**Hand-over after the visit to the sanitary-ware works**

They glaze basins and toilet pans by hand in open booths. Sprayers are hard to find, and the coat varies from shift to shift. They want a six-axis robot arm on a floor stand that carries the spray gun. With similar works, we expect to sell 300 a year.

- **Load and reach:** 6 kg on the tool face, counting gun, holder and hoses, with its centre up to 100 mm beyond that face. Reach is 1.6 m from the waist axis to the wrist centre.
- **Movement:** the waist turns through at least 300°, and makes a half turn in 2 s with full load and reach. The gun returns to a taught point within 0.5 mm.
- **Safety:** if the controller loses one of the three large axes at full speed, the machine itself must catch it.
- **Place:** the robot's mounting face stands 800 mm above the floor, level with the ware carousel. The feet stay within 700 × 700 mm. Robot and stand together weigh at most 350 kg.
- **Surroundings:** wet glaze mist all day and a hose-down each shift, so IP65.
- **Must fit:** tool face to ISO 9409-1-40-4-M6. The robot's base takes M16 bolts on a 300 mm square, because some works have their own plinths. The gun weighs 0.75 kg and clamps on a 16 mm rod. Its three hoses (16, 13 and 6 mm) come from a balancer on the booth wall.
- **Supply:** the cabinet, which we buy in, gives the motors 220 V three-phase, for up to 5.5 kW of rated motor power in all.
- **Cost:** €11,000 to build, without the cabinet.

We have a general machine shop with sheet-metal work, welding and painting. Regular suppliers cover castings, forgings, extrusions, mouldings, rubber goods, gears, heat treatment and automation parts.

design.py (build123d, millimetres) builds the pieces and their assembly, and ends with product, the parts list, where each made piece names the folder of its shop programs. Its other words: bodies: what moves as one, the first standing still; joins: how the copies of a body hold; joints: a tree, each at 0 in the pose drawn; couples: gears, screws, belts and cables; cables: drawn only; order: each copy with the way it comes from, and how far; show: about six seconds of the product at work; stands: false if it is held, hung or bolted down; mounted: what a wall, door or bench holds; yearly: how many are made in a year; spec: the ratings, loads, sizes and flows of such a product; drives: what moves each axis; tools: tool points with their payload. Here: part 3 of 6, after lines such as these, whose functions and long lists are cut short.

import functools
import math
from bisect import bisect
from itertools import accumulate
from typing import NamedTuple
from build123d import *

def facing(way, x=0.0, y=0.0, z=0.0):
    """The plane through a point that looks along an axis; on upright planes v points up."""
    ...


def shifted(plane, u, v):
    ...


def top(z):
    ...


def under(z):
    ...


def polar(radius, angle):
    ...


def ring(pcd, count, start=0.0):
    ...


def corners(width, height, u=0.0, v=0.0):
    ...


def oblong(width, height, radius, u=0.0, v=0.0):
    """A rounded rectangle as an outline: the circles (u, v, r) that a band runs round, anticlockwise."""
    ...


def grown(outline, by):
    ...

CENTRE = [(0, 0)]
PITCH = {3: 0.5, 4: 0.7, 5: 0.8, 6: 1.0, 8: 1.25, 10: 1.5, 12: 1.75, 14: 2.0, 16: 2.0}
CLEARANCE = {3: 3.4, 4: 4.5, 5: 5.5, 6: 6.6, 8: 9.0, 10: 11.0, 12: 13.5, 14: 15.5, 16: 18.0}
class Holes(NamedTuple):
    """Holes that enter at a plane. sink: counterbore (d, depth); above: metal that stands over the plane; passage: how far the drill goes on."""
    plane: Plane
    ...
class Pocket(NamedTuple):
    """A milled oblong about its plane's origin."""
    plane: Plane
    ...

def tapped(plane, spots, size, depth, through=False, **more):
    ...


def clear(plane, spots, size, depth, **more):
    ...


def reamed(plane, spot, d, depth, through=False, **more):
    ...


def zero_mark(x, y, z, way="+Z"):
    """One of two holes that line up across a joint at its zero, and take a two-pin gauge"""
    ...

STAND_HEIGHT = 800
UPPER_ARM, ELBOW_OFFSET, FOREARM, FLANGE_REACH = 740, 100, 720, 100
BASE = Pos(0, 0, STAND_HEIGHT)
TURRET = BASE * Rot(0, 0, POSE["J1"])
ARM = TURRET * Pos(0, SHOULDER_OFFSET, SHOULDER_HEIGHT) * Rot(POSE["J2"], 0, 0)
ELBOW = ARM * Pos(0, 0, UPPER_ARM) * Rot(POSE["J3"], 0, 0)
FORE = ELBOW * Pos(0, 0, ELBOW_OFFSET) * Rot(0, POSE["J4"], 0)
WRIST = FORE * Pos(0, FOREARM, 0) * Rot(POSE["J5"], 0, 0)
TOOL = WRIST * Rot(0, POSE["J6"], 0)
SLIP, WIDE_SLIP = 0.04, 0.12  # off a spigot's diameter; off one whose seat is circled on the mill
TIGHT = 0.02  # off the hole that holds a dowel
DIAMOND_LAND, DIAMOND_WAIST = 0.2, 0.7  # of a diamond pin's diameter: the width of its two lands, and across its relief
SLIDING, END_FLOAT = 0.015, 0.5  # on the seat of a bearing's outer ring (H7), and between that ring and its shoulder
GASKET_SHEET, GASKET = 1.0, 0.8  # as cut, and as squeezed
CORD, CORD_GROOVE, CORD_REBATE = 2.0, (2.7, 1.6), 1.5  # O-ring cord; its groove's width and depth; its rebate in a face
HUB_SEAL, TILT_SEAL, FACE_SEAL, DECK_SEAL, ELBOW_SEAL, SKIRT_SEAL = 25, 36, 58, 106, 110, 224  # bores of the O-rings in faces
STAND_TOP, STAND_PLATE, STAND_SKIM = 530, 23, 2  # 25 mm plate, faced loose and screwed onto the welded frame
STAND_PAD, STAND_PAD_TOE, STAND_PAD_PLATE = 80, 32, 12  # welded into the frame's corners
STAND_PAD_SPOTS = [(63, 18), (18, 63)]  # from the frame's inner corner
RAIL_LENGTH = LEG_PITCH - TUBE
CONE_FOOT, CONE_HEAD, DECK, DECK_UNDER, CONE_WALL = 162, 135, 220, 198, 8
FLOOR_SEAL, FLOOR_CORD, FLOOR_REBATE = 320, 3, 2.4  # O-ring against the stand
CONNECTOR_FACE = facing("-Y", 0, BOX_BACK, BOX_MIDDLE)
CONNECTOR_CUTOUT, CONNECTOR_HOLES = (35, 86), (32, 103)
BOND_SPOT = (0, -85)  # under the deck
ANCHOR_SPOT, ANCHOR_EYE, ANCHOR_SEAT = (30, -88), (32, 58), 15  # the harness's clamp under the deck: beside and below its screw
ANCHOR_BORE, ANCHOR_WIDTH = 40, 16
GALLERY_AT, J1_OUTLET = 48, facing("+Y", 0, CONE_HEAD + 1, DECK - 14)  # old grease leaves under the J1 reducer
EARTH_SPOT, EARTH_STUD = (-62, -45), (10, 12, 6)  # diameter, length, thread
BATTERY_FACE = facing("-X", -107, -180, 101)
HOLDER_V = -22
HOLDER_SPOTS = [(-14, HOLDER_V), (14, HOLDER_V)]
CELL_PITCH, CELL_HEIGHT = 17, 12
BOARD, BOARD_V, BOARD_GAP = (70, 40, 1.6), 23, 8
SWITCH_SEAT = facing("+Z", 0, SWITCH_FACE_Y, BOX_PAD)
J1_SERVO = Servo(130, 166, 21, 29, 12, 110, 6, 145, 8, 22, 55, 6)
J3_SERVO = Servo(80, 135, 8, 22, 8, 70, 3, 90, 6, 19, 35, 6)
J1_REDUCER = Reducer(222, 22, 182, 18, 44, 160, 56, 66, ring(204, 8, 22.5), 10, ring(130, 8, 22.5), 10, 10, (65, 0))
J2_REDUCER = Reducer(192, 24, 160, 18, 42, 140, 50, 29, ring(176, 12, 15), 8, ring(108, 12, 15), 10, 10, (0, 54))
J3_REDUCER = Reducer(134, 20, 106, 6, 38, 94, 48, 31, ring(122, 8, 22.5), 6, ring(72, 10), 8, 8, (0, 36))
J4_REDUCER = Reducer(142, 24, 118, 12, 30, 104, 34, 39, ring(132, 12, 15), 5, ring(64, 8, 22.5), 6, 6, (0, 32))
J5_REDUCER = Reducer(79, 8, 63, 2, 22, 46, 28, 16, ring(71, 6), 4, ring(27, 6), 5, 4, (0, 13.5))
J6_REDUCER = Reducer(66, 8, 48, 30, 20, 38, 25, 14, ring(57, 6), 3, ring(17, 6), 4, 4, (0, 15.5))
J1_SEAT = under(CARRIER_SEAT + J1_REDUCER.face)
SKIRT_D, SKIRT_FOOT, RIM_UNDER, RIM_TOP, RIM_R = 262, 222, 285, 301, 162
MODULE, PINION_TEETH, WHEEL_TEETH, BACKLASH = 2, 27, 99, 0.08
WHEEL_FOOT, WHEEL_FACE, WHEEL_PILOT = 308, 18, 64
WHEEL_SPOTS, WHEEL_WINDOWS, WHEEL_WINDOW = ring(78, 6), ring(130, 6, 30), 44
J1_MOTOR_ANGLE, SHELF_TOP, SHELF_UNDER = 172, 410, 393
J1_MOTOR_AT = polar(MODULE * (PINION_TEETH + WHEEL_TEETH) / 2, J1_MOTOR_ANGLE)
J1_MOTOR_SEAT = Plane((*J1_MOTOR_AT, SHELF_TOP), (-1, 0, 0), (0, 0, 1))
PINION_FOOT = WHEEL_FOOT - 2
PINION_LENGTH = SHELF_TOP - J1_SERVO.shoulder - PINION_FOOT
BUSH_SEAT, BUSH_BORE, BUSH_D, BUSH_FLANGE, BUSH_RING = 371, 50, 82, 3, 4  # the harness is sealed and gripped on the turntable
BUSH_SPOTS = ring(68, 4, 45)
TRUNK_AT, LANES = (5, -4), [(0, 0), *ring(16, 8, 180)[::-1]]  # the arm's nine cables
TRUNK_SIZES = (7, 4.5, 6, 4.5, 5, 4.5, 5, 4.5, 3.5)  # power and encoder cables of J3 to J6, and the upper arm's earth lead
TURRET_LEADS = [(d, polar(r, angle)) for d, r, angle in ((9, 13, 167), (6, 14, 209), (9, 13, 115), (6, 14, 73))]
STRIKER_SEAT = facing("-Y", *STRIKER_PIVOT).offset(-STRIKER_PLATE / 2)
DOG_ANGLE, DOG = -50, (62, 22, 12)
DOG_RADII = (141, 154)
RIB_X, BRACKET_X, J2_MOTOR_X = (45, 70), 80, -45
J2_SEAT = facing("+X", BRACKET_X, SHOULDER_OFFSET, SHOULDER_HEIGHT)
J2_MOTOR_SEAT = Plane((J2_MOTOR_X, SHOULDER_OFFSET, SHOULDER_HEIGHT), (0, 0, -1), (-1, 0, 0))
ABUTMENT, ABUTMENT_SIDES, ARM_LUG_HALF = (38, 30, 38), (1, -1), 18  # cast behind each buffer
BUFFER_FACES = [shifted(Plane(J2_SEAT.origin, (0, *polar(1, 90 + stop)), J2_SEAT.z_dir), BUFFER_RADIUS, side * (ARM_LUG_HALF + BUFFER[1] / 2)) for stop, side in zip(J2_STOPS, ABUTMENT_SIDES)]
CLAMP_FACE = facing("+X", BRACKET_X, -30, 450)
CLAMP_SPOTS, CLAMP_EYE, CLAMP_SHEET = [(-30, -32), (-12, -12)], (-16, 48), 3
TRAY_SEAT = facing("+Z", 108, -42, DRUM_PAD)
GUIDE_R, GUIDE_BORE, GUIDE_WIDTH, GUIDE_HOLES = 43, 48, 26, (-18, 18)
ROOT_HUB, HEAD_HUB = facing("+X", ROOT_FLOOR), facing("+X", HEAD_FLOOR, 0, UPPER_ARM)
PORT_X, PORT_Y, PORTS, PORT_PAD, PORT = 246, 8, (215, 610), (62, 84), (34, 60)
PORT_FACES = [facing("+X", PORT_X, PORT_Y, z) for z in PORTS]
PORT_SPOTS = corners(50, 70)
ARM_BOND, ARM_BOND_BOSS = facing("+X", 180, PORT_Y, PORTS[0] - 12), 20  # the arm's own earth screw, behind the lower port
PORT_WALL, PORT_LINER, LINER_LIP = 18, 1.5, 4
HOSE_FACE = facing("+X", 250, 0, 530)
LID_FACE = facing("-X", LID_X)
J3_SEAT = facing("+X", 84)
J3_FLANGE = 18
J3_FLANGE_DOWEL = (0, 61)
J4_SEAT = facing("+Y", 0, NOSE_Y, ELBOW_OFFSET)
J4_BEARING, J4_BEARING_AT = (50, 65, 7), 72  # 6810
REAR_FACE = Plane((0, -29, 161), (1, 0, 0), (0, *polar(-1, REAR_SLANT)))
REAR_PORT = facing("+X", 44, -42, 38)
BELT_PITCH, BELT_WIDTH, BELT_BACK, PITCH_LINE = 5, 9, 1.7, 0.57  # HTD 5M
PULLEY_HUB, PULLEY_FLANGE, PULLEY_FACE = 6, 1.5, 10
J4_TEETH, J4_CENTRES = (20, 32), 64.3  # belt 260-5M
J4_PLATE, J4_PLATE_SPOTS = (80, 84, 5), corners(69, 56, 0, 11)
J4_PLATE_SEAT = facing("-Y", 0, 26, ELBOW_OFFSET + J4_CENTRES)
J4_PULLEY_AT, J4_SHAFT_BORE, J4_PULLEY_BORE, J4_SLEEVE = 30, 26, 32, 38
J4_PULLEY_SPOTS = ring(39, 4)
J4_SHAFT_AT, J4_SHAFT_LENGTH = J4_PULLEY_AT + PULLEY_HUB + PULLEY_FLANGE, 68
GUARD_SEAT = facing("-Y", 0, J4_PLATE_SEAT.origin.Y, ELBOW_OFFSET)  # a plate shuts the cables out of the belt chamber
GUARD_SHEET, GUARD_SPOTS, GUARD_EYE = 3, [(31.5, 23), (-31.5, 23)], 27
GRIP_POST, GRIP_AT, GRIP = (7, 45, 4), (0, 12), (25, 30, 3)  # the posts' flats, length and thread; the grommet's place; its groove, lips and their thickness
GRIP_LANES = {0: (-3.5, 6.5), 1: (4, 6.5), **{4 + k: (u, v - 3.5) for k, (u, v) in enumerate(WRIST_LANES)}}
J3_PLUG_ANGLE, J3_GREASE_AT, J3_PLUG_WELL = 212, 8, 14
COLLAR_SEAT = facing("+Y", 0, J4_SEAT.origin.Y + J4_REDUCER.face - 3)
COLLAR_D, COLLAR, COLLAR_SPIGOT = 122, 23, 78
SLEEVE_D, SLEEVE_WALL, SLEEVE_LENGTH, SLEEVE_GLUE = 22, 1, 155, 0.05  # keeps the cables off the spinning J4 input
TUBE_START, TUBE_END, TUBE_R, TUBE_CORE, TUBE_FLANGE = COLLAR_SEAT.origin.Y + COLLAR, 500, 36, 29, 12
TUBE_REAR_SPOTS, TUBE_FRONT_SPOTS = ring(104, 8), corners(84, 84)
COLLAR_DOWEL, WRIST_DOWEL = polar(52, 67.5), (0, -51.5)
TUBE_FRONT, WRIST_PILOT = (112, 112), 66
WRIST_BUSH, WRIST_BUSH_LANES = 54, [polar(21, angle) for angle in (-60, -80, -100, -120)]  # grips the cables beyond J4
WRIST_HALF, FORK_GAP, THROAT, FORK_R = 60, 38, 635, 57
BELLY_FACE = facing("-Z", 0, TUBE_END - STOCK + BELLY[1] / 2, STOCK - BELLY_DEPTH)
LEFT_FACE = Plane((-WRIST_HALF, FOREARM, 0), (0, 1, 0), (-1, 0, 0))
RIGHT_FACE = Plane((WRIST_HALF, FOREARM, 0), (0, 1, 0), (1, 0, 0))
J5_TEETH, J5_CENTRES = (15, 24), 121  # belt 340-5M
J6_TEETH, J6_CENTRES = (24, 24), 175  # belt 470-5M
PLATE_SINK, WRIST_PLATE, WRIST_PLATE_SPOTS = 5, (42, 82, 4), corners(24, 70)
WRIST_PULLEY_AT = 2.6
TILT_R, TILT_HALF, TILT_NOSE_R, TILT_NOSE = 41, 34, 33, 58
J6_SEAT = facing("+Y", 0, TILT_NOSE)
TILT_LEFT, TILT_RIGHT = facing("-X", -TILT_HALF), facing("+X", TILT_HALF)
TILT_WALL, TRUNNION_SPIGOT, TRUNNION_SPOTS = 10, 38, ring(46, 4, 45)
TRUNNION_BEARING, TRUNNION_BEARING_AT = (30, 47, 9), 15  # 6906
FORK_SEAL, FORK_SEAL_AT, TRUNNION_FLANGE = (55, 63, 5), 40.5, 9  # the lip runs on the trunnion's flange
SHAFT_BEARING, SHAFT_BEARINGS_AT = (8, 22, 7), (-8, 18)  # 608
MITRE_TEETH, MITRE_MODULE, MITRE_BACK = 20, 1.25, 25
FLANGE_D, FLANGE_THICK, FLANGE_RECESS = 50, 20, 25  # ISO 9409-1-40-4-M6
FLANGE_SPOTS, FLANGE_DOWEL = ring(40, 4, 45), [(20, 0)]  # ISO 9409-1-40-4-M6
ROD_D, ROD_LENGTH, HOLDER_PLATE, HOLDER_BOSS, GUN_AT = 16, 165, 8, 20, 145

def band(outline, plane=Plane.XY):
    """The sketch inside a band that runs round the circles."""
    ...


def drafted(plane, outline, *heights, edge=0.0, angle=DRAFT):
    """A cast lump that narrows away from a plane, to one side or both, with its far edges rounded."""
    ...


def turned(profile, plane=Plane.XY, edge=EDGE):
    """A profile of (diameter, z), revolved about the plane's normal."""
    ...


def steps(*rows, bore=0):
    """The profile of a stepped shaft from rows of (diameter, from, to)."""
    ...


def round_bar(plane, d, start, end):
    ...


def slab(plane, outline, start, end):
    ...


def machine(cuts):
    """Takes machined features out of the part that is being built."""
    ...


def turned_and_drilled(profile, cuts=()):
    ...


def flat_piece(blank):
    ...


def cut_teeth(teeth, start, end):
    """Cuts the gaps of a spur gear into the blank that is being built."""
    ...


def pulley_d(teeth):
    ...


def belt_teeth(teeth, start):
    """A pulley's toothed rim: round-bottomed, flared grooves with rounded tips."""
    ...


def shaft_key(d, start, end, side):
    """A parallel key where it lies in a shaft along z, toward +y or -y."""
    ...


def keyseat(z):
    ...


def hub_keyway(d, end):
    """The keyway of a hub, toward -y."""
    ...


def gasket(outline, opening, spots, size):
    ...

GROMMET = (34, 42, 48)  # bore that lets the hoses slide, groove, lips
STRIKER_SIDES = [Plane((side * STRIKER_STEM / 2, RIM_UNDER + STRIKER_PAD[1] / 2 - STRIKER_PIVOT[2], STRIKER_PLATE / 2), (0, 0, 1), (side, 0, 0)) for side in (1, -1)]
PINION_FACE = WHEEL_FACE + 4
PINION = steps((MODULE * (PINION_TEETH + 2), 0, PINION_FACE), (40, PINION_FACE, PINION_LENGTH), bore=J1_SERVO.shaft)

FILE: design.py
KEYWAY_TO = J1_SERVO.shaft / 2 + 2.8  # DIN 6885, 6 x 6


def make_j1_pinion():
    with BuildPart() as part:
        add(turned(PINION))
        cut_teeth(PINION_TEETH, 0, PINION_FACE)
        Box(KEYWAY_TO, J1_SERVO.key, PINION_LENGTH, align=(Align.MIN, Align.CENTER, Align.MIN), mode=Mode.SUBTRACT)
    return part.part


J3_RECESS = J3_FLANGE - J3_REDUCER.back - 1
J3_ADAPTER = [(J3_SERVO.spigot, 0), (J3_REDUCER.flange - WIDE_SLIP, 0), (J3_REDUCER.flange - WIDE_SLIP, J3_FLANGE), (J3_REDUCER.pilot, J3_FLANGE),
              (J3_REDUCER.pilot, J3_RECESS), (44, J3_RECESS), (44, J3_SERVO.pilot + CORD_REBATE), (FACE_SEAL + 2 * CORD, J3_SERVO.pilot + CORD_REBATE),
              (FACE_SEAL + 2 * CORD, J3_SERVO.pilot + 0.5), (J3_SERVO.spigot, J3_SERVO.pilot + 0.5)]
J3_GREASE = Plane((*polar(J3_REDUCER.flange / 2, J3_PLUG_ANGLE), J3_GREASE_AT), (0, 0, 1), (*polar(1, J3_PLUG_ANGLE), 0))
J3_ADAPTER_CUTS = [clear(top(J3_FLANGE), J3_REDUCER.case_spots, 6, J3_FLANGE), tapped(top(J3_RECESS), J3_SERVO.spots, 6, J3_RECESS, True),
                   tapped(J3_GREASE, CENTRE, 6, 9.5), Holes(J3_GREASE, CENTRE, 4, 46), reamed(top(J3_FLANGE), J3_FLANGE_DOWEL, 5 - TIGHT, J3_FLANGE, True)]


def make_j3_motor_flange():
    return turned_and_drilled(J3_ADAPTER, J3_ADAPTER_CUTS)


J4_JOURNAL_END = J4_BEARING_AT + J4_BEARING[2] - J4_SHAFT_AT
J4_SOCKET, J4_SET_AT, J4_SOCKET_D = J4_SHAFT_LENGTH - 14, J4_SHAFT_LENGTH - 7, 55
J4_RIM = PULLEY_FACE + PULLEY_FLANGE
J4_SHAFT = [*steps((J4_PULLEY_BORE - SLIP, 0, J4_RIM), (48, J4_RIM, J4_JOURNAL_END - 9), (J4_BEARING[0] + 0.01, J4_JOURNAL_END - 9, J4_JOURNAL_END),
                   (J4_SOCKET_D, J4_JOURNAL_END, J4_SHAFT_LENGTH), bore=J4_SHAFT_BORE)[:-1], (J4_SLEEVE, J4_SHAFT_LENGTH), (J4_SLEEVE, J4_SOCKET), (J4_SHAFT_BORE, J4_SOCKET)]
J4_SHAFT_CUTS = [tapped(facing("+X", J4_SOCKET_D / 2, 0, J4_SET_AT), CENTRE, 5, 9.5, True), tapped(under(J4_RIM), J4_PULLEY_SPOTS, 3, 10)]


def make_j4_input_shaft():
    return turned_and_drilled(J4_SHAFT, J4_SHAFT_CUTS)


COLLAR_PROFILE = [(J4_REDUCER.output, 0), *steps((COLLAR_D, 0, COLLAR), (COLLAR_SPIGOT - SLIP, COLLAR, COLLAR + 4), bore=SLEEVE_D + SLEEVE_GLUE)[1:],
                  (SLEEVE_D + SLEEVE_GLUE, 3), (J4_REDUCER.output, 3)]
COLLAR_CUTS = [clear(top(COLLAR + 4), J4_REDUCER.output_spots, J4_REDUCER.output_screw, COLLAR + 1, sink=(11, 8)), tapped(top(COLLAR), TUBE_REAR_SPOTS, 6, 14.5),
               reamed(top(COLLAR + 4), J4_REDUCER.pin_spot, J4_REDUCER.pin, COLLAR + 1, True), reamed(top(COLLAR), COLLAR_DOWEL, 6 - TIGHT, 6)]
COLLAR_HOLES = [zero_mark(-COLLAR_D / 2, 0, COLLAR / 2, "-X")]


def make_forearm_collar():
    return turned_and_drilled(COLLAR_PROFILE, COLLAR_CUTS + COLLAR_HOLES)


def make_cable_sleeve():
    with BuildPart() as part:
        with BuildSketch():
            Circle(SLEEVE_D / 2)
            Circle(SLEEVE_D / 2 - SLEEVE_WALL, mode=Mode.SUBTRACT)
        extrude(amount=SLEEVE_LENGTH)
    return part.part


CENTRING_RING = steps((WRIST_PILOT - SLIP, -6, 5.8), bore=WRIST_BUSH)


def make_centring_ring():
    return turned_and_drilled(CENTRING_RING)


SEAT_A, SEAT_B = SHAFT_BEARINGS_AT
TRUNNION_END, SHAFT_SEAT = SEAT_B + SHAFT_BEARING[2], SHAFT_BEARING[1] + SLIDING
TRUNNION = [*steps((TRUNNION_SPIGOT - SLIP, SEAT_A, 0), (FORK_SEAL[0], 0, TRUNNION_FLANGE), (35, TRUNNION_FLANGE, TRUNNION_BEARING_AT),
                   (TRUNNION_BEARING[0] + 0.01, TRUNNION_BEARING_AT, TRUNNION_END), bore=SHAFT_SEAT),
            (SHAFT_SEAT, SEAT_B), (18, SEAT_B), (18, SEAT_A + SHAFT_BEARING[2]), (SHAFT_SEAT, SEAT_A + SHAFT_BEARING[2])]
TRUNNION_CUTS = [clear(top(TRUNNION_FLANGE), TRUNNION_SPOTS, 4, TRUNNION_FLANGE)]


def make_trunnion():
    with BuildPart() as part:
        add(turned(TRUNNION))
        add(o_ring_groove(TRUNNION_SPIGOT), mode=Mode.SUBTRACT)
        machine(TRUNNION_CUTS)
    return part.part


CAP_SEAT = WRIST_HALF - J5_REDUCER.thick
CAP_SHOULDER = TILT_HALF + TRUNNION_BEARING_AT + TRUNNION_BEARING[2] + END_FLOAT - CAP_SEAT
CAP_BORE = TRUNNION_BEARING[1] + SLIDING
BEARING_CAP = [(CAP_BORE, -4), *steps((J5_REDUCER.pilot - SLIP, -4, 0), (J5_REDUCER.flange, 0, J5_REDUCER.thick), bore=41)[1:], (41, CAP_SHOULDER), (CAP_BORE, CAP_SHOULDER)]
CAP_CUTS = [clear(top(J5_REDUCER.thick), J5_REDUCER.case_spots, 4, J5_REDUCER.thick)]


def make_bearing_cap():
    return turned_and_drilled(BEARING_CAP, CAP_CUTS)


MITRE_FRONT, MITRE_SET = 9, MITRE_BACK - 4
SHAFT_FLAT, KEY_LENGTH = 0.5, 12
PULLEY_X = WRIST_HALF + WRIST_PULLEY_AT
SHAFT_END = WRIST_HALF + 20
SHAFT_D = SHAFT_BEARING[0]
JOURNAL = SHAFT_D + 0.006  # k5
CROSS_SHAFT = steps((SHAFT_D - 0.03, MITRE_FRONT, TILT_HALF + SEAT_A - 0.5), (JOURNAL, TILT_HALF + SEAT_A - 0.5, TILT_HALF + SEAT_A + SHAFT_BEARING[2]),
                    (11, TILT_HALF + SEAT_A + SHAFT_BEARING[2], TILT_HALF + SEAT_B), (JOURNAL, TILT_HALF + SEAT_B, TILT_HALF + TRUNNION_END + 0.5),
                    (SHAFT_D - 0.03, TILT_HALF + TRUNNION_END + 0.5, SHAFT_END))
CROSS_SHAFT_CUTS = [Pocket(facing("+X", SHAFT_D / 2, 0, z), 16, 6.4, 3.1, SHAFT_FLAT, 0.1) for z in (MITRE_SET, PULLEY_X + PULLEY_HUB / 2)]
KEYS_AT = (MITRE_BACK - 7, SHAFT_END - 9)
CROSS_SHAFT_CUTS += [keyseat(z) for z in KEYS_AT]


def make_cross_shaft():
    return turned_and_drilled(CROSS_SHAFT, CROSS_SHAFT_CUTS)


FLANGE_FLOOR = 9
TOOL_FLANGE = [(J6_REDUCER.output, 0), (FLANGE_D, 0), (FLANGE_D, FLANGE_THICK), (FLANGE_RECESS, FLANGE_THICK), (FLANGE_RECESS, FLANGE_FLOOR),
               (0, FLANGE_FLOOR), (0, 3), (J6_REDUCER.output, 3)]
TOOL_FLANGE_CUTS = [clear(top(FLANGE_FLOOR), J6_REDUCER.output_spots, 4, FLANGE_FLOOR - 3), tapped(top(FLANGE_THICK), FLANGE_SPOTS, 6, 10),
                    Holes(top(FLANGE_THICK), FLANGE_DOWEL, 6 - TIGHT, 7, "reamed", False)]
TOOL_FLANGE_HOLES = [reamed(under(3), (0, -J6_REDUCER.pin_spot[1]), J6_REDUCER.pin, J6_REDUCER.pin + 1), zero_mark(0, FLANGE_D / 2, FLANGE_THICK - 6, "+Y")]


def make_tool_flange():
    return turned_and_drilled(TOOL_FLANGE, TOOL_FLANGE_CUTS + TOOL_FLANGE_HOLES)


GUN_FOOT = steps((FLANGE_RECESS - SLIP, -4, 0), (FLANGE_D + 6, 0, HOLDER_PLATE), (26, HOLDER_PLATE, HOLDER_BOSS), bore=ROD_D + 0.1)
GUN_FOOT_CUTS = [clear(top(HOLDER_PLATE), FLANGE_SPOTS, 6, HOLDER_PLATE), Holes(top(HOLDER_PLATE), FLANGE_DOWEL, 6.1, HOLDER_PLATE)]


def make_gun_foot():
    return turned_and_drilled(GUN_FOOT, GUN_FOOT_CUTS)


def make_gun_rod():
    with BuildPart() as part:
        Cylinder(ROD_D / 2, ROD_LENGTH, align=(Align.CENTER, Align.CENTER, Align.MIN))
    return part.part


# ================================================================ bought parts

HEADS = {"ISO4762": {3: (5.5, 3, 2.5), 4: (7, 4, 3), 5: (8.5, 5, 4), 6: (10, 6, 5), 8: (13, 8, 6), 10: (16, 10, 8), 12: (18, 12, 10), 14: (21, 14, 12)},
         "ISO7380": {3: (5.7, 1.65, 2), 4: (7.6, 2.2, 2.5), 5: (9.5, 2.75, 3)}, "ISO4026": {3: (0, 0, 1.5), 5: (0, 0, 2.5), 6: (0, 0, 3), 8: (0, 0, 4), 10: (0, 0, 5), 12: (0, 0, 6)}, "ISO4017": {16: (24, 10, 0)}}


@functools.cache
def make_screw(standard, size, length):
    across, head, key = HEADS[standard][size]
    tip = min(0.12 * size, 0.6)
    shank = [(0, -length), (size - 2 * tip, -length), (size, tip - length), (size, 0)]
    crown = {"ISO4762": [(across, 0), (across, 0.9 * head), (across - 0.2 * head, head), (0, head)], "ISO4026": [(0, 0)], "ISO4017": [(0, 0)],
             "ISO7380": [(across, 0), (across, 0.15 * head), (0.86 * across, 0.55 * head), (0.5 * across, head), (0, head)]}[standard]
    with BuildPart() as part:
        add(turned(shank + crown, edge=0))
        with BuildSketch(top(head)):
            RegularPolygon((key or across) / 2, 6, major_radius=False)
        if key:
            extrude(amount=-(0.55 * head or 0.4 * length), mode=Mode.SUBTRACT)
        else:
            extrude(amount=-head)
    return part.part


def make_washer(bore, outside, thick):
    return turned(steps((outside, 0, thick), bore=bore), edge=0)


def make_dowel(d, length):
    return turned(steps((d, 0, length)), edge=0.1 * d)

def make_diamond_pin(d, length):
    """The round shank lies under z = 0. The head bears on two lands, toward +y and -y, and is relieved along x."""
    land, waist = DIAMOND_LAND * d / 2, DIAMOND_WAIST * d / 2
    with BuildPart() as part:
        add(turned(steps((d, -length / 2, 0), (d - SLIP, 0, length / 2)), edge=0.1 * d))
        with BuildSketch():
            Circle(d)
            Polygon((waist, 0), (land, d / 2), (-land, d / 2), (-waist, 0), (-land, -d / 2), (land, -d / 2), align=None, mode=Mode.SUBTRACT)
        extrude(amount=length / 2, mode=Mode.SUBTRACT)
    return part.part


def make_shaft_key():
    with BuildPart() as part:
        add(shaft_key(SHAFT_D, -KEY_LENGTH / 2, KEY_LENGTH / 2, -1))
    return part.part


def make_o_ring(seat):
    with BuildPart() as part:
        Torus(seat / 2 - CORD_GROOVE[1] + CORD / 2, CORD / 2)
    return part.part


def make_face_o_ring(bore):
    with BuildPart() as part:
        Torus((bore + CORD) / 2, CORD / 2)
    return part.part


def make_base_o_ring():
    with BuildPart() as part:
        Torus((FLOOR_SEAL - FLOOR_CORD) / 2, FLOOR_CORD / 2)
    return part.part


def race(bearing, play):
    """The row of balls stands as a ridge on the inner ring, in the outer ring's groove"""
    split, width = bearing[0] + 0.32 * (bearing[1] - bearing[0]) + 2 * play, bearing[2]
    return [(split, 0), (split, 0.3 * width - play), (split + 4, 0.3 * width - play), (split + 4, 0.7 * width + play), (split, 0.7 * width + play), (split, width)]


def make_inner_ring(bearing):
    return turned([(bearing[0], 0), *race(bearing, 0), (bearing[0], bearing[2])], edge=0.3)


def make_outer_ring(bearing):
    return turned([(bearing[1], 0), (bearing[1], bearing[2]), *race(bearing, 0.05)[::-1]], edge=0.3)


def make_lip_seal(bore, outside, width):
    lip = min(4, (outside - bore) / 3)
    return turned([(bore, 0), (bore + lip, 0), (bore + lip, width - 2), (outside - lip, width - 2), (outside - lip, 0), (outside, 0), (outside, width),
                   (bore + lip / 2, width), (bore + lip / 2, 2.5), (bore, 1.5)], edge=0)


def thread(plane, spot, d, start, end, male=False, pitch=None):
    return {"male": male, "d": d, "pitch": pitch or PITCH[d], "from": list(plane.from_local_coords((*spot, start))), "to": list(plane.from_local_coords((*spot, end)))}


def threads_of(cuts):
    return [thread(c.plane, spot, c.d, 0, -c.depth, pitch=c.lead) for c in cuts if isinstance(c, Holes) and c.kind == "tapped" for spot in c.spots]


O_RING_AT = 3.3


def o_ring_groove(seat, z=-O_RING_AT):
    return turned(steps((seat + 1, z - CORD_GROOVE[0] / 2, z + CORD_GROOVE[0] / 2), bore=seat - 2 * CORD_GROOVE[1]), edge=0)


# ---------------------------------------------------------------- AC servo motors: flange on z = 0, shaft toward -z, sockets on +x

def servo_stations(s):
    """Where the rotor's pack, the brake and the encoder begin and end."""
    return (s.flange + 0.08 * s.body, 0.68 * s.body), (0.76 * s.body, 0.95 * s.body), (s.body + s.shield + 2, s.body + s.shield + s.cap - 4)


def make_servo_case(s):
    pack, brake, encoder = servo_stations(s)
    notch = s.pcd / 2 * math.cos(math.pi / 4) - HEADS["ISO4762"][s.screw][0] / 2 - 0.01 * s.frame
    large, end = s.frame > 100, s.body + s.shield
    with BuildPart() as part:
        with BuildSketch():
            RectangleRounded(s.frame, s.frame, 0.085 * s.frame)
        extrude(amount=s.body)
        with BuildSketch(top(s.flange)):
            with Locations(*corners(2 * notch + s.frame, 2 * notch + s.frame)):
                RectangleRounded(s.frame, s.frame, 0.03 * s.frame)
        extrude(amount=s.body, mode=Mode.SUBTRACT)
        add(turned(steps((s.spigot - SLIP, -s.pilot, 0))))
        add(turned(steps((0.9 * s.frame, s.body - 1, end)), edge=0.015 * s.frame))
        add(turned(steps((0.68 * s.frame, end - 4, end + s.cap)), edge=0.025 * s.frame))
        if large:
            add(o_ring_groove(s.spigot), mode=Mode.SUBTRACT)
            for z in (s.flange + 12, brake[0]):  # joints of the end shields
                with BuildSketch(top(z)):
                    Rectangle(s.frame + 2, s.frame + 2)
                    Rectangle(s.frame - 1.6, s.frame - 1.6, mode=Mode.SUBTRACT)
                extrude(amount=1, mode=Mode.SUBTRACT)
            add(slab(facing("+X", z=s.power_at), oblong(42, 42, 4), s.frame / 2 - 2, s.frame / 2 + 8))
            add(slab(facing("+X", z=s.encoder_at), oblong(22, 22, 3), 0.3 * s.frame, 0.34 * s.frame + 2))
            for spot in ring(s.pcd - 24, 4, 45):  # ribs over the tie bolts, in the corners
                add(round_bar(facing("+Z", *spot), 9, s.flange, s.body))
            for face, spots in ((top(end), ring(0.79 * s.frame, 4, 45)), (top(end + s.cap), ring(0.54 * s.frame, 4, 45)), (facing("+X", s.frame / 2 + 8, 0, s.power_at), corners(32, 32))):
                add([make_screw("ISO4762", 3, 3).moved(Location(shifted(face, *spot))) for spot in spots])  # screws of the end shield, the cap and the socket
        else:
            add(slab(facing("+X", z=s.power_at), oblong(0.4 * s.frame, 16, 2), s.frame / 2 - 2, s.frame / 2 + s.socket))
            add(slab(facing("+X", z=s.encoder_at), oblong(0.36 * s.frame, 11, 2), 0.25 * s.frame, s.frame / 2 + s.socket))
        add(turned(steps((s.shaft + 8.1 * bool(s.key) + 0.1, -s.pilot, pack[0] - 1), (0.5 * s.frame + 1, pack[0] - 1, pack[1] + 1), (s.shaft + 0.1, pack[1] + 1, brake[0]),
                         (0.7 * s.frame, *brake), (s.shaft + 0.1, brake[1], encoder[0]), (0.56 * s.frame, *encoder)), edge=0), mode=Mode.SUBTRACT)
        machine([clear(top(s.flange), s.spots, s.screw, s.flange)])
    return part.part


def rotor_cuts(s):
    return [tapped(under(-s.reach), CENTRE, 6, 18)] if s.key else []


def make_servo_rotor(s):
    pack, brake, encoder = servo_stations(s)
    with BuildPart() as part:
        add(turned(steps((s.shaft - 0.02, -s.reach, -s.shoulder), (s.shaft + 8 * bool(s.key), -s.shoulder, pack[0]), (0.5 * s.frame, *pack), (s.shaft, pack[1], encoder[1] - 1)), edge=0.4))
        if s.key:
            add(slab(facing("+X", z=-(s.reach + s.shoulder) / 2), [(0, v * ((s.reach - s.shoulder) / 2 - 6), s.key / 2 - 0.02) for v in (-1, 1)], 0, s.shaft / 2 + 2.5))
        else:
            add(slab(facing("+X", z=-s.reach), oblong(s.shaft, 2 * (s.reach - s.pilot - 2), 1), s.shaft / 2 - SHAFT_FLAT, s.shaft), mode=Mode.SUBTRACT)
            add(shaft_key(s.shaft, 3 - s.reach, 17 - s.reach, 1))
        machine(rotor_cuts(s))
    return part.part


def make_servo_brake(s):
    return turned(steps((0.7 * s.frame, *servo_stations(s)[1]), bore=s.shaft + 0.2), edge=0)


def make_servo_encoder(s):
    return turned(steps((0.56 * s.frame, *servo_stations(s)[2]), bore=s.shaft + 0.2), edge=0)


POWER_PLUG, ENCODER_PLUG = (34, 92, 84), (15, 32, 30)  # barrel, out, then along


def make_angled_plug(d, out, along):
    """A round plug that stands on z = 0 and turns toward +x."""
    bend = 0.56 * d
    with BuildPart() as part:
        with BuildLine(Plane.XZ):
            FilletPolyline((0, 0), (0, out), (along, out), radius=bend)
        with BuildSketch():
            Circle(d / 2)
        sweep()
        for start, end in ((0.14, 0.42), (0.48, 0.66)) if out > 50 else ((0.05, 0.5),):
            add(turned(steps((1.18 * d, start * out, end * out)), edge=0.04 * d))
        for spot in ring(1.26 * d, 12, 15) if out > 50 else ():  # flutes of the coupling nut
            add(round_bar(facing("+Z", *spot), 0.15 * d, 0.14 * out, 0.42 * out), mode=Mode.SUBTRACT)
        add(turned(steps((1.16 * d, 0.4 * along, 0.66 * along)), facing("+X", z=out), 0.04 * d))
    return part.part


# ---------------------------------------------------------------- reducers: case, output on its main bearing, and input

def main_bearing(r):
    return -r.back + 0.3 * (r.back + r.nose), -r.back + 0.8 * (r.back + r.nose)


def case_cuts(r):
    return [tapped(under(0), r.case_spots, r.case_screw, r.thick, True) if r is J1_REDUCER else clear(top(r.thick), r.case_spots, r.case_screw, r.thick)]


def output_cuts(r):
    return [tapped(top(r.face), r.output_spots, r.output_screw, 1.8 * r.output_screw), reamed(top(r.face), r.pin_spot, r.pin - TIGHT, r.pin)]


INPUT_COLLAR, J5_O_RING_AT = 11, J5_REDUCER.thick + O_RING_AT


def make_reducer_case(r):
    a, b = main_bearing(r)
    with BuildPart() as part:
        add(turned(steps((r.pilot - SLIP, -r.back, 0), (r.flange - SLIP, 0, r.thick), (r.pilot - SLIP, r.thick, r.nose))))
        add(turned(steps((r.bore if r.flange > 100 else INPUT_COLLAR + 0.1, -r.back, 2 - r.back), (r.output + 0.1, 2 - r.back, a - 0.05), (r.output + 5.1, a - 0.05, b + 0.05), (r.output + 0.1, b + 0.05, r.nose)), edge=0), mode=Mode.SUBTRACT)
        add(o_ring_groove(r.pilot, J5_O_RING_AT if r is J5_REDUCER else -O_RING_AT), mode=Mode.SUBTRACT)
        machine(case_cuts(r))
    return part.part


def make_reducer_output(r, exit_d):
    a, b = main_bearing(r)
    with BuildPart() as part:
        add(turned(steps((r.output - SLIP, 2.2 - r.back, a), (r.output + 5, a, b), (r.output - SLIP, b, r.face), bore=exit_d)))
        add(round_bar(Plane.XY, r.bore, -r.back, r.face - 12), mode=Mode.SUBTRACT)
        if r is J5_REDUCER:
            add(turned(steps((TILT_SEAL + 2 * CORD_GROOVE[0], r.face - CORD_REBATE, r.face), bore=TILT_SEAL), edge=0), mode=Mode.SUBTRACT)
        if r is J1_REDUCER:
            machine([Holes(top(r.face), ring(2 * GALLERY_AT - 10, 3, 90), 8, r.face + r.back)])  # grease ways
        machine(output_cuts(r))
    return part.part


J1_INPUT_FACE = J1_SEAT.origin.Z - WHEEL_FOOT
J1_INPUT_CUTS = [tapped(under(J1_INPUT_FACE), WHEEL_SPOTS, 5, 12, True)]


def make_j1_input():
    return turned_and_drilled(steps((WHEEL_PILOT - SLIP, J1_INPUT_FACE - 3, J1_INPUT_FACE), (92, J1_INPUT_FACE, J1_INPUT_FACE + 12),
                                    (J1_REDUCER.bore - 0.1, J1_INPUT_FACE + 12, J1_REDUCER.face - 12.1), bore=50), J1_INPUT_CUTS)


def make_input_gear(r, s, motor_at, seat):
    """The input gear of a cycloidal reducer: its sleeve is keyed on the motor's shaft and drawn up by a screw."""
    start, end = motor_at + s.shoulder, motor_at + s.reach + 2
    with BuildPart() as part:
        sleeve = [(s.shaft + 18, start, end + 8)] if end + 8 < -r.back else []
        add(turned(steps(*sleeve, (r.bore - 0.1, end + 8 if sleeve else start, r.face - 12.1))))
        add(turned(steps((s.shaft, start, end), (CLEARANCE[6], end, seat), (11, seat, r.face)), edge=0), mode=Mode.SUBTRACT)
        add(slab(top(0), oblong(s.shaft / 2 + 2.8, s.key, 0.2, s.shaft / 4 + 1.4), start, end), mode=Mode.SUBTRACT)
    return part.part


J4_INPUT_END = J4_SHAFT_AT + J4_SOCKET - J4_SEAT.origin.Y


def make_j4_wave_generator():
    with BuildPart() as part:
        add(turned(steps((J4_SLEEVE - SLIP, J4_INPUT_END, -J4_REDUCER.back), (J4_REDUCER.bore - 0.1, -J4_REDUCER.back, J4_REDUCER.face - 12.1), bore=J4_SHAFT_BORE)))
        add(slab(facing("+X", z=J4_INPUT_END), oblong(20, 28, 1), J4_SLEEVE / 2 - SHAFT_FLAT, J4_SLEEVE), mode=Mode.SUBTRACT)
    return part.part


def make_wave_generator(r, end, shoulder, keyed):
    with BuildPart() as part:
        add(turned(steps((SHAFT_D - 0.02, end, shoulder), (INPUT_COLLAR, shoulder, 2.05 - r.back), (r.bore - 0.1, 2.05 - r.back, r.face - 12.1)), edge=0.2))
        add(slab(facing("+X", z=end), oblong(SHAFT_D, 2 * (shoulder - end - 0.5), 0.4), SHAFT_D / 2 - SHAFT_FLAT, SHAFT_D), mode=Mode.SUBTRACT)
        if keyed:
            add(shaft_key(SHAFT_D, end + 3, end + 3 + KEY_LENGTH, 1))
        else:
            machine([keyseat(KEYS_AT[0] - TILT_NOSE)])
    return part.part


MITRE_HUB = 18
MITRE_CUTS = [tapped(facing("+X", MITRE_HUB / 2, 0, MITRE_SET), CENTRE, 3, 6, True)]


def make_mitre_gear():
    """The cones' apex is the origin; a tooth lies on +x."""
    pitch, slant = MITRE_MODULE * MITRE_TEETH / 2, MITRE_MODULE / math.sqrt(2)
    flank = [(0.84, 1.2), (0.93, 1.12), (1, 0.92), (1.07, 0.66), (1.14, 0.34)]  # radius in pitch radii, half a tooth in mm
    outline = [polar(pitch * f, k * 360 / MITRE_TEETH + side * math.degrees(half / pitch / f))
               for k in range(MITRE_TEETH) for side in (-1, 1) for f, half in flank[::-side]]
    with BuildPart() as part:
        for z in (MITRE_FRONT - 2, pitch + 3):
            with BuildSketch(top(z)):
                Polygon(*[(x * z / pitch, y * z / pitch) for x, y in outline], align=None)
        loft(ruled=True)
        add(turned([(0, MITRE_FRONT), (16, MITRE_FRONT), (20, 8), (2 * (pitch + slant + 0.6), pitch - slant - 0.6), (MITRE_HUB + 2, pitch + 2.5), (0, pitch + 2.5)], edge=0), mode=Mode.INTERSECT)
        add(turned(steps((MITRE_HUB, pitch + 1, MITRE_BACK))))
        add(round_bar(Plane.XY, SHAFT_D, 0, MITRE_BACK), mode=Mode.SUBTRACT)
        add(hub_keyway(SHAFT_D, MITRE_BACK), mode=Mode.SUBTRACT)
        machine(MITRE_CUTS)
    return part.part


PULLEY_LENGTH = PULLEY_HUB + PULLEY_FLANGE + PULLEY_FACE


def pulley_cuts(bore):
    return [tapped(facing("+X", bore / 2 + 5.5, 0, PULLEY_HUB / 2), CENTRE, 3, 6.5, True)]


def make_pulley(teeth, bore, driven=False):
    """A key drives it and a set screw keeps its place. The motor's pulley has its flange inboard and the driven one outboard, so that the belt runs between the two."""
    flange = PULLEY_HUB + PULLEY_FACE * driven
    with BuildPart() as part:
        add(turned(steps((bore + 11, 0, PULLEY_HUB))))
        add(turned(steps((pulley_d(teeth) + 5, flange, flange + PULLEY_FLANGE)), edge=0))
        add(belt_teeth(teeth, PULLEY_HUB + PULLEY_FLANGE * (not driven)))
        add(round_bar(Plane.XY, bore, 0, PULLEY_LENGTH), mode=Mode.SUBTRACT)
        add(hub_keyway(bore, PULLEY_LENGTH), mode=Mode.SUBTRACT)
        machine(pulley_cuts(bore))
    return part.part


def make_pulley_32():
    with BuildPart() as part:
        add(belt_teeth(J4_TEETH[1], 0))
        add(turned(steps((pulley_d(J4_TEETH[1]) + 5, PULLEY_FACE, J4_RIM)), edge=0))
        add(round_bar(Plane.XY, J4_PULLEY_BORE, 0, J4_RIM), mode=Mode.SUBTRACT)
        machine([clear(top(J4_RIM), J4_PULLEY_SPOTS, 3, J4_RIM)])
    return part.part


def make_belt(teeth, centres):
    """The driven pulley is at the origin and the motor's on +x."""
    path = [(0, 0, pulley_d(teeth[1]) / 2), (centres, 0, pulley_d(teeth[0]) / 2)]  # the belt's back without its teeth
    with BuildPart() as part:
        extrude(band(grown(path, BELT_BACK)), amount=BELT_WIDTH)
        extrude(band(path), amount=BELT_WIDTH, mode=Mode.SUBTRACT)
    return part.part


# ---------------------------------------------------------------- electrical and hose fittings

HOOD_END, CONNECTOR_FLANGE = 96, oblong(43, 113, 4)
POWER_INSERT, SIGNAL_INSERT = ([(15, -22.5), (15, -7.5), (30, 15)], -1), ([(64, 0)], 1)


def make_connector(modules, coding):
    """Bulkhead housing, insert, two latches and the hood with its gland, size 16B. modules: the insert's blocks (length, middle); coding: the side of its code pins."""
    with BuildPart() as part:
        add(slab(top(0), CONNECTOR_FLANGE, 0, 4))
        add(slab(top(0), oblong(CONNECTOR_CUTOUT[0] - 1, CONNECTOR_CUTOUT[1] - 2, 3), -10, 0))
        for length, middle in modules:
            add(slab(top(0), oblong(CONNECTOR_CUTOUT[0] - 3, length - 1, 1, 0, middle), -18, -10))
        for v in (-38, 38):
            add(round_bar(facing("+Z", coding * 11, v), 4, -16, -10))
        add(slab(top(0), oblong(43, 93, 5), 4, 26))
        add(slab(top(0), oblong(40, 90, 5), 26, 28))
        loft([band(oblong(43, 93, 5), top(28)), band(oblong(42, 91, 5), top(44)), band(oblong(40, 58, 6), top(HOOD_END))], ruled=True)
        for side in (-1, 1):
            add(slab(facing("+X"), [(side * 50, 12, 4), (side * 55, 40, 4.5), (side * 46, 34, 4)][::side], -10, 10))
        add(turned(steps((38, HOOD_END - 1, HOOD_END + 14), (30, HOOD_END + 14, HOOD_END + 20), (34, HOOD_END + 20, HOOD_END + 38)), edge=2))
        machine([clear(top(4), corners(*CONNECTOR_HOLES), 4, 4)])
    return part.part


def make_connector_seal():
    return flat_piece(gasket(CONNECTOR_FLANGE, oblong(*CONNECTOR_CUTOUT, 3), corners(*CONNECTOR_HOLES), 4))


SWITCH = (30, 21, 44)


def make_zone_switch():
    """Its back lies on z = 0; its sensing face looks along +y."""
    with BuildPart() as part:
        add(slab(top(0), oblong(SWITCH[0], SWITCH[2], 2), 0, SWITCH[1]))
        add(slab(top(0), oblong(26, 6, 1, 0, 23), 1, SWITCH[1] - 1))
        add(slab(top(0), oblong(SWITCH[0], 22, 3, 0, 36), 0, SWITCH[1]))
        machine([clear(top(SWITCH[1]), [(-10, 0), (10, 0)], 4, SWITCH[1])])
    return part.part


SWITCH_CABLE, SWITCH_LANE = 3, 2


def make_gland():
    """Its sealing insert has a hole for each of the two switches' cables."""
    with BuildPart() as part:
        add(turned(steps((12, -8, 5.5), (16.7, 5.5, 22))))
        with BuildSketch():
            RegularPolygon(7.5, 6, major_radius=False)
        extrude(amount=3.5)
        machine([Holes(top(22), [(-SWITCH_LANE, 0), (SWITCH_LANE, 0)], SWITCH_CABLE, 30)])
    return part.part


def make_drain_plug():
    with BuildPart() as part:
        add(turned(steps((12, -10, 0), (17, 0, 9))))
        with BuildSketch():
            RegularPolygon(9.5, 6, major_radius=False)
        extrude(amount=5)
        add(round_bar(Plane.XY, 6, -10, 7), mode=Mode.SUBTRACT)
    return part.part


CELL_D, CELL_LENGTH = 14.5, 50.5
HOLDER_CUTS = [tapped(under(0), [(u, 0) for u, v in HOLDER_SPOTS], 4, 6.5)]


def make_cell_holder():
    with BuildPart() as part:
        add(slab(top(0), oblong(58, 36, 2), 0, CELL_HEIGHT))
        for v in (-CELL_PITCH / 2, CELL_PITCH / 2):
            add(round_bar(facing("+X", 0, v, CELL_HEIGHT), CELL_D, -CELL_LENGTH / 2, CELL_LENGTH / 2), mode=Mode.SUBTRACT)
        for side in (-1, 1):
            add(slab(top(0), oblong(29 - CELL_LENGTH / 2, 32, 1, side * (29 + CELL_LENGTH / 2) / 2), 1, CELL_HEIGHT + 6))
        machine(HOLDER_CUTS)
    return part.part


def make_cell():
    return turned(steps((CELL_D, 0, CELL_LENGTH - 1.2), (5.1, CELL_LENGTH - 1.2, CELL_LENGTH)))


BOARD_STUD, STUD_FOOT = (5, BOARD_GAP, 3), 2


def make_weld_stud(d, length, size):
    with BuildPart() as part:
        add(turned(steps((d + 1.5, 0, 0.8), (d, 0.8, length)), edge=0))
        add(round_bar(Plane.XY, size, STUD_FOOT, length), mode=Mode.SUBTRACT)
    return part.part


def make_grommet(bore):
    return turned(steps((GROMMET[2], -5, 0), (GROMMET[1], 0, CLAMP_SHEET), (GROMMET[2], CLAMP_SHEET, CLAMP_SHEET + 5), bore=bore), edge=1)


HARNESS = [*TURRET_LEADS, *[(d, (TRUNK_AT[0] + u, TRUNK_AT[1] + v)) for d, (u, v) in zip(TRUNK_SIZES, LANES)]]
BUSH_PLUG = 12


def make_harness_bush():
    """Closes the turntable over the J1 tube. Each of the thirteen cables is sealed and gripped in a hole of its own."""
    return turned_and_drilled(steps((BUSH_BORE + 1.8, -BUSH_PLUG, 0), (BUSH_D, 0, BUSH_FLANGE)),
                              [clear(top(BUSH_FLANGE), BUSH_SPOTS, 5, BUSH_FLANGE), *[Holes(top(BUSH_FLANGE), [spot], d, BUSH_FLANGE + BUSH_PLUG) for d, spot in HARNESS]])


def make_cable_bush(seat, cables, length=BUSH_PLUG):
    """A slit rubber plug with a hole for each cable, (diameter, place). Its seat squeezes it onto them."""
    return turned_and_drilled(steps((round(1.04 * seat, 1), 0, length)), [Holes(top(length), [spot], d, length) for d, spot in cables])


def make_grip_grommet():
    """Grips J3's two cables, and the wrist's four where their twist begins."""
    groove, lips, lip = GRIP
    return turned_and_drilled(steps((lips, -lip, 0), (groove + 1, 0, GUARD_SHEET), (lips, GUARD_SHEET, GUARD_SHEET + lip)),
                              [Holes(top(GUARD_SHEET + lip), [spot], TRUNK_SIZES[k], GUARD_SHEET + 2 * lip) for k, spot in GRIP_LANES.items()])


GRIP_POST_STUD, GRIP_POST_CUTS = 10, [tapped(top(GRIP_POST[1]), CENTRE, GRIP_POST[2], 10)]


def make_grip_post():
    flats, length, size = GRIP_POST
    with BuildPart() as part:
        with BuildSketch():
            RegularPolygon(flats / 2, 6, major_radius=False)
        extrude(amount=length)
        add(round_bar(Plane.XY, size, -GRIP_POST_STUD, 0))
        machine(GRIP_POST_CUTS)
    return part.part


def make_port_liner():
    """Covers the cast edge of a port. Its lip lies inside the arm, and the port elbow keeps it in."""
    opening = oblong(*PORT, 12)
    with BuildPart() as part:
        add(slab(top(0), opening, -PORT_WALL, 0))
        add(slab(top(-PORT_WALL), grown(opening, LINER_LIP), -2 * PORT_LINER, 0))
        add(slab(top(0), grown(opening, -PORT_LINER), -2 * PORT_WALL, 0), mode=Mode.SUBTRACT)
        fillet(part.faces().sort_by(Axis.Z)[0].inner_wires()[0].edges(), PORT_LINER)
    return part.part


def make_edge_bush(seat, flange, depth):
    """A bell mouth for a tube's end."""
    bore = seat - 3
    with BuildPart() as part:
        add(turned(steps((flange, -depth, 0), (seat + 0.05, 0, 12), bore=bore), edge=0))
        fillet(part.edges().filter_by(GeomType.CIRCLE).group_by(Axis.Z)[0].sort_by(SortBy.RADIUS)[0], 0.4 * (flange - bore))
    return part.part


def make_harness_clamp():
    """Its post stands on z = 0; the harness runs along y."""
    eye, half = facing("+Y", ANCHOR_EYE[0], 0, ANCHOR_EYE[1]), ANCHOR_WIDTH / 2
    with BuildPart() as part:
        add(turned(steps((17, 0, ANCHOR_EYE[1] + 8))))
        add(turned(steps((ANCHOR_BORE + 12, -half, half)), eye, 1))
        add(slab(facing("+Y", 12, 0, ANCHOR_EYE[1] - 10), oblong(16, 32, 2), -5, 5))
        add(round_bar(eye, ANCHOR_BORE, -half, half), mode=Mode.SUBTRACT)
        machine([clear(top(ANCHOR_EYE[1] + 8), CENTRE, 6, ANCHOR_EYE[1] + 8, sink=(11, ANCHOR_EYE[1] + 8 - ANCHOR_SEAT))])
    return part.part


GUIDE_CUTS = [tapped(under(0), [(u, 0) for u in GUIDE_HOLES], 6, 16.5)]


def make_guide_ring():
    with BuildPart() as part:
        add(slab(facing("-Y"), [(-24, 3, 3), (24, 3, 3), (0, GUIDE_R + 1, GUIDE_R)], -GUIDE_WIDTH / 2, GUIDE_WIDTH / 2))
        add(turned([(0, -20), (GUIDE_BORE + 26, -20), (GUIDE_BORE, -7), (GUIDE_BORE, 7), (GUIDE_BORE + 26, 20), (0, 20)], facing("-Y", z=GUIDE_R + 1), 0), mode=Mode.SUBTRACT)
        machine(GUIDE_CUTS)
    return part.part


SPOUT_HEIGHT, SPOUT_END, SPOUT_BUSH_AT = 19, 66, 38
CONDUIT, SOCKET = 28.5, 28.7  # corrugated conduit NW 23, and the fittings' sealing sockets for it


def make_port_elbow():
    """A flat flanged elbow whose spout points along +y."""
    spout = facing("+Y", z=SPOUT_HEIGHT)
    with BuildPart() as part:
        add(slab(top(0), oblong(*PORT_PAD, 7), 0, 4))
        add(drafted(top(4), oblong(38, 66, 14), 31, edge=11, angle=2))
        add(turned(steps((36, 10, SPOUT_END)), spout, 1.5))
        add(drafted(top(0), oblong(PORT[0] - 2, PORT[1], 12), 32, edge=9, angle=2), mode=Mode.SUBTRACT)
        add(round_bar(spout, SOCKET, 14, SPOUT_END), mode=Mode.SUBTRACT)
        machine([clear(top(4), PORT_SPOTS, 5, 4)])
    return part.part


FITTING_END, FITTING_FLOOR = 42, 14


def make_conduit_fitting():
    with BuildPart() as part:
        add(turned(steps((32, -9, 0), (38, 0, 10), (44, 10, FITTING_END), bore=24), edge=1))
        add(round_bar(Plane.XY, SOCKET, FITTING_FLOOR, FITTING_END), mode=Mode.SUBTRACT)
        with BuildSketch():
            RegularPolygon(20.5, 6, major_radius=False)
            Circle(16, mode=Mode.SUBTRACT)
        extrude(amount=7)
    return part.part


def make_buffer(size, spots, screw, seat, key=None, nose=2):
    with BuildPart() as part:
        extrude(band(oblong(*size[:2], nose + 2)), amount=size[2])
        chamfer(part.edges().group_by(Axis.Z)[-1], nose)
        if key:
            Box(key[0] + 0.2, key[1] + 0.2, key[2], align=(Align.CENTER, Align.CENTER, Align.MIN), mode=Mode.SUBTRACT)
        machine([clear(top(size[2]), spots, screw, size[2], sink=(HEADS["ISO4762"][screw][0] + 1, size[2] - seat))])
    return part.part


GUN_OFFSET = -26
GUN_CUTS = [tapped(facing("-X", -20), CENTRE, 8, 12.5, True)]
GUN_PORTS = [(-10, GUN_OFFSET - 10), (10, GUN_OFFSET - 10), (0, GUN_OFFSET + 6)]


def make_spray_gun():
    """The rod passes along z through its clamp; it sprays along +x."""
    barrel = facing("+X", 0, GUN_OFFSET)
    with BuildPart() as part:
        add(slab(top(0), oblong(40, 36 - GUN_OFFSET, 4, 0, GUN_OFFSET / 2 - 2), -20, 20))
        add(turned(steps((18, -66, -52), (9, -52, -46), (38, -46, -19)), barrel, 1.5))  # needle knob and piston cap
        add(turned([(0, 19), (28, 19), (28, 27), (38, 27), (38, 42), (30, 46), (10, 48), (0, 48)], barrel))  # air cap
        for side in (-1, 1):
            add(slab(barrel, oblong(8, 7, 2, 0, side * 11), 44, 56))  # fan horns
        for u, v in GUN_PORTS:
            add(turned(steps((17, 19, 28), (12, 28, 40)), facing("-Z", u, v)))  # hose tails
        add(turned(steps((9, 19, 28), (16, 28, 40)), facing("+Z", 4, GUN_OFFSET), 1))  # fan knob
        add(round_bar(Plane.XY, ROD_D + 0.1, -20, 20), mode=Mode.SUBTRACT)
        machine(GUN_CUTS)
    return part.part


# ================================================================ where things sit

def on(frame, plane, lift=0.0):
    return frame * Location(plane) * Pos(0, 0, lift)


OVER = Rot(180, 0, 0)
GASKET_AT = (GASKET - GASKET_SHEET) / 2
CONNECTOR_SEAT, BATTERY_SEAT = on(BASE, CONNECTOR_FACE, GASKET), on(BASE, BATTERY_FACE, GASKET)
EARTH_AT = CONNECTOR_SEAT * Pos(*EARTH_SPOT) * OVER
EARTH_POINTS = [EARTH_AT * Pos(0, 0, EARTH_STUD[1]), BASE * Pos(*BOND_SPOT, DECK_UNDER) * OVER, on(ARM, ARM_BOND)]
HOLDER_AT = BATTERY_SEAT * Pos(0, HOLDER_V) * OVER
BOARD_AT = BATTERY_SEAT * Pos(0, BOARD_V) * Rot(0, 180, 0) * Pos(0, 0, BOARD_GAP)
SWITCH_BACK = on(BASE, SWITCH_SEAT) * Location(facing("-Y"))
J1_UNIT, J2_UNIT, J3_UNIT, J4_UNIT = on(TURRET, J1_SEAT), on(TURRET, J2_SEAT), on(ELBOW, J3_SEAT), on(ELBOW, J4_SEAT)
J1_CARRIER, J2_CARRIER, J3_CARRIER = on(BASE, J1_SEAT), on(ARM, facing("+X", BRACKET_X)), on(ARM, facing("+X", J3_SEAT.origin.X, 0, UPPER_ARM))
J4_OUTPUT = on(FORE, facing("+Y", 0, J4_SEAT.origin.Y))
J5_UNIT, J5_OUTPUT = on(FORE, facing("+X", -WRIST_HALF, FOREARM)), on(WRIST, facing("+X", -WRIST_HALF))
J6_UNIT, J6_OUTPUT = on(WRIST, J6_SEAT), on(TOOL, J6_SEAT)
WHEEL_AT = TURRET * Pos(0, 0, WHEEL_FOOT) * Rot(0, 0, J1_MOTOR_ANGLE)
J1_MOTOR, J2_MOTOR = on(TURRET, J1_MOTOR_SEAT), on(TURRET, J2_MOTOR_SEAT)
PINION_AT = TURRET * Pos(*J1_MOTOR_AT, PINION_FOOT) * Rot(0, 0, J1_MOTOR_ANGLE)
J3_MOTOR = J3_UNIT * Pos(0, 0, -J3_FLANGE) * OVER
J4_PLATE_AT = on(ELBOW, J4_PLATE_SEAT)
J4_MOTOR = J4_PLATE_AT * Pos(0, 0, J4_PLATE[2]) * Rot(0, 0, -90)
J4_PULLEY = on(ELBOW, facing("+Y", 0, J4_PULLEY_AT, J4_PLATE_SEAT.origin.Z)) * Rot(0, 0, -90)
J4_SHAFT_PLACE = on(ELBOW, facing("+Y", 0, J4_SHAFT_AT, ELBOW_OFFSET))
LEFT, RIGHT = on(FORE, LEFT_FACE), on(FORE, RIGHT_FACE)
J5_PLATE, J6_PLATE = LEFT * Pos(-J5_CENTRES, 0, -PLATE_SINK), RIGHT * Pos(-J6_CENTRES, 0, -PLATE_SINK)
J5_TURN, J6_TURN = Rot(0, 0, 90), Rot(0, 0, -90)  # sockets down
J5_MOTOR, J6_MOTOR = J5_PLATE * J5_TURN * OVER, J6_PLATE * J6_TURN * OVER
CROSS = on(WRIST, facing("+X"))
J6_GEAR = on(WRIST, facing("+Y")) * Rot(0, 0, 180 / MITRE_TEETH)
MOTOR_PULLEY_AT = Pos(0, 0, PLATE_SINK + WRIST_PULLEY_AT - PULLEY_FLANGE)
WRIST_PULLEYS = [J5_PLATE * J5_TURN * MOTOR_PULLEY_AT, LEFT * Pos(0, 0, WRIST_PULLEY_AT), J6_PLATE * J6_TURN * MOTOR_PULLEY_AT, CROSS * Pos(0, 0, PULLEY_X)]
BELT_AT = PULLEY_HUB + (PULLEY_FACE - BELT_WIDTH) / 2
TRUNNION_AT, CAP_AT = on(WRIST, TILT_RIGHT), RIGHT * Pos(0, 0, -J5_REDUCER.thick)
FLANGE_AT = on(TOOL, facing("+Y", 0, FLANGE_REACH - FLANGE_THICK))
FOOT_AT = FLANGE_AT * Pos(0, 0, FLANGE_THICK)
GUN = FOOT_AT * Pos(0, 0, GUN_AT) * Rot(0, 0, 90)
REAR_AT, LID_AT = on(ELBOW, REAR_FACE, GASKET), on(ELBOW, LID_FACE, GASKET)
TRAY_AT, CLAMP_AT, HOSE_AT = on(TURRET, TRAY_SEAT), on(TURRET, CLAMP_FACE), on(ARM, HOSE_FACE)
PORT_ELBOWS = [on(ARM, PORT_FACES[0]) * Rot(0, 0, 180), on(ARM, PORT_FACES[1])]
STRIKER_PLACE, BUSH_AT = on(TURRET, STRIKER_SEAT), TURRET * Pos(0, 0, BUSH_SEAT)
STRIKER_PADS = [on(STRIKER_PLACE, face) for face in STRIKER_SIDES]
ANCHOR_AT = BASE * Pos(*ANCHOR_SPOT, DECK_UNDER) * OVER
CLAMP_INSERT = on(BASE, facing("+Y", ANCHOR_SPOT[0] + ANCHOR_EYE[0], ANCHOR_SPOT[1] - ANCHOR_WIDTH / 2, DECK_UNDER - ANCHOR_EYE[1]))
SPOUT_BUSH = ARM * Pos(PORT_X + SPOUT_HEIGHT, PORT_Y, PORTS[0] - SPOUT_BUSH_AT - BUSH_PLUG)
FITTING_AT = REAR_FACE.from_local_coords(REAR_PORT.origin + (FITTING_END, 0, GASKET))
LOOP_BUSHES = [ARM * Pos(PORT_X + SPOUT_HEIGHT, PORT_Y, PORTS[1] + SPOUT_BUSH_AT), on(ELBOW, facing("-X", *FITTING_AT), FITTING_END - FITTING_FLOOR - BUSH_PLUG)]
GUARD_AT, WRIST_BUSH_AT = on(ELBOW, GUARD_SEAT), on(FORE, facing("+Y", 0, TUBE_END - BUSH_PLUG / 2))
GRIP_PLATE_AT = GUARD_AT * Pos(0, 0, GUARD_SHEET + GRIP_POST[1])

BELLY_AT, SLEEVE_AT = on(FORE, BELLY_FACE, GASKET), on(FORE, COLLAR_SEAT, COLLAR + 4 - SLEEVE_LENGTH)
DOG_PLACE = TURRET * Rot(0, 0, DOG_ANGLE) * Pos(DOG_RADII[0], 0, RIM_UNDER) * OVER
BUFFERS = [on(TURRET, face) * Rot(0, 0, 90 - 90 * side) for face, side in zip(BUFFER_FACES, ABUTMENT_SIDES)]
BUFFER_SEAT = 12
J2_DRAW, J3_DRAW = -25, 28  # seats of the screws that draw the input gears onto their shafts
SIDES = [Rot(0, 0, 90 * k) for k in range(4)]
STAND_PADS = [side * Pos(RAIL_LENGTH / 2, RAIL_LENGTH / 2, STAND_HEIGHT - STAND_PLATE - STAND_PAD_PLATE) * Rot(0, 0, 180) for side in SIDES]
END_WASHER, EARTH_WASHER, SEALING_WASHER = (6.6, 32, 3), (6.4, 12, 1.6), (4.1, 7.2, GASKET_SHEET)
WASHERS = {5: (5.3, 10, 1), 8: (8.4, 16, 1.6), 10: (10.5, 20, 2)}  # 300 HV, under the heads that bear on the links' aluminium or over wide holes


def at_spots(place, spots, lift=0.0):
    return [place * Pos(u, v, lift) for u, v in spots]


def radial(place, radius, z):
    return place * Location(facing("+X", radius, 0, z))


def beside_spigot(place, spot, z=0.0):
    """The place of a diamond pin, with its relief toward the spigot on the place's axis."""
    return place * Pos(*spot, z) * Rot(0, 0, math.degrees(math.atan2(spot[1], spot[0])))


def plug_places(motor, s):
    side = lambda x, z: motor * Location(Plane((x, 0, z), (0, 0, -1), (1, 0, 0)))
    return side(s.frame / 2 + 8, s.power_at), side(0.34 * s.frame + 2, s.encoder_at)


ARM_SEATS = {2: at_spots(on(ARM, ROOT_HUB), J2_REDUCER.output_spots), 3: at_spots(on(ARM, HEAD_HUB), J3_REDUCER.output_spots)}
STAND_SEATS = [place * OVER for pad in STAND_PADS for place in at_spots(pad, STAND_PAD_SPOTS)]
TILT_SEATS = at_spots(J5_OUTPUT, J5_REDUCER.output_spots, J5_REDUCER.face + TILT_WALL)
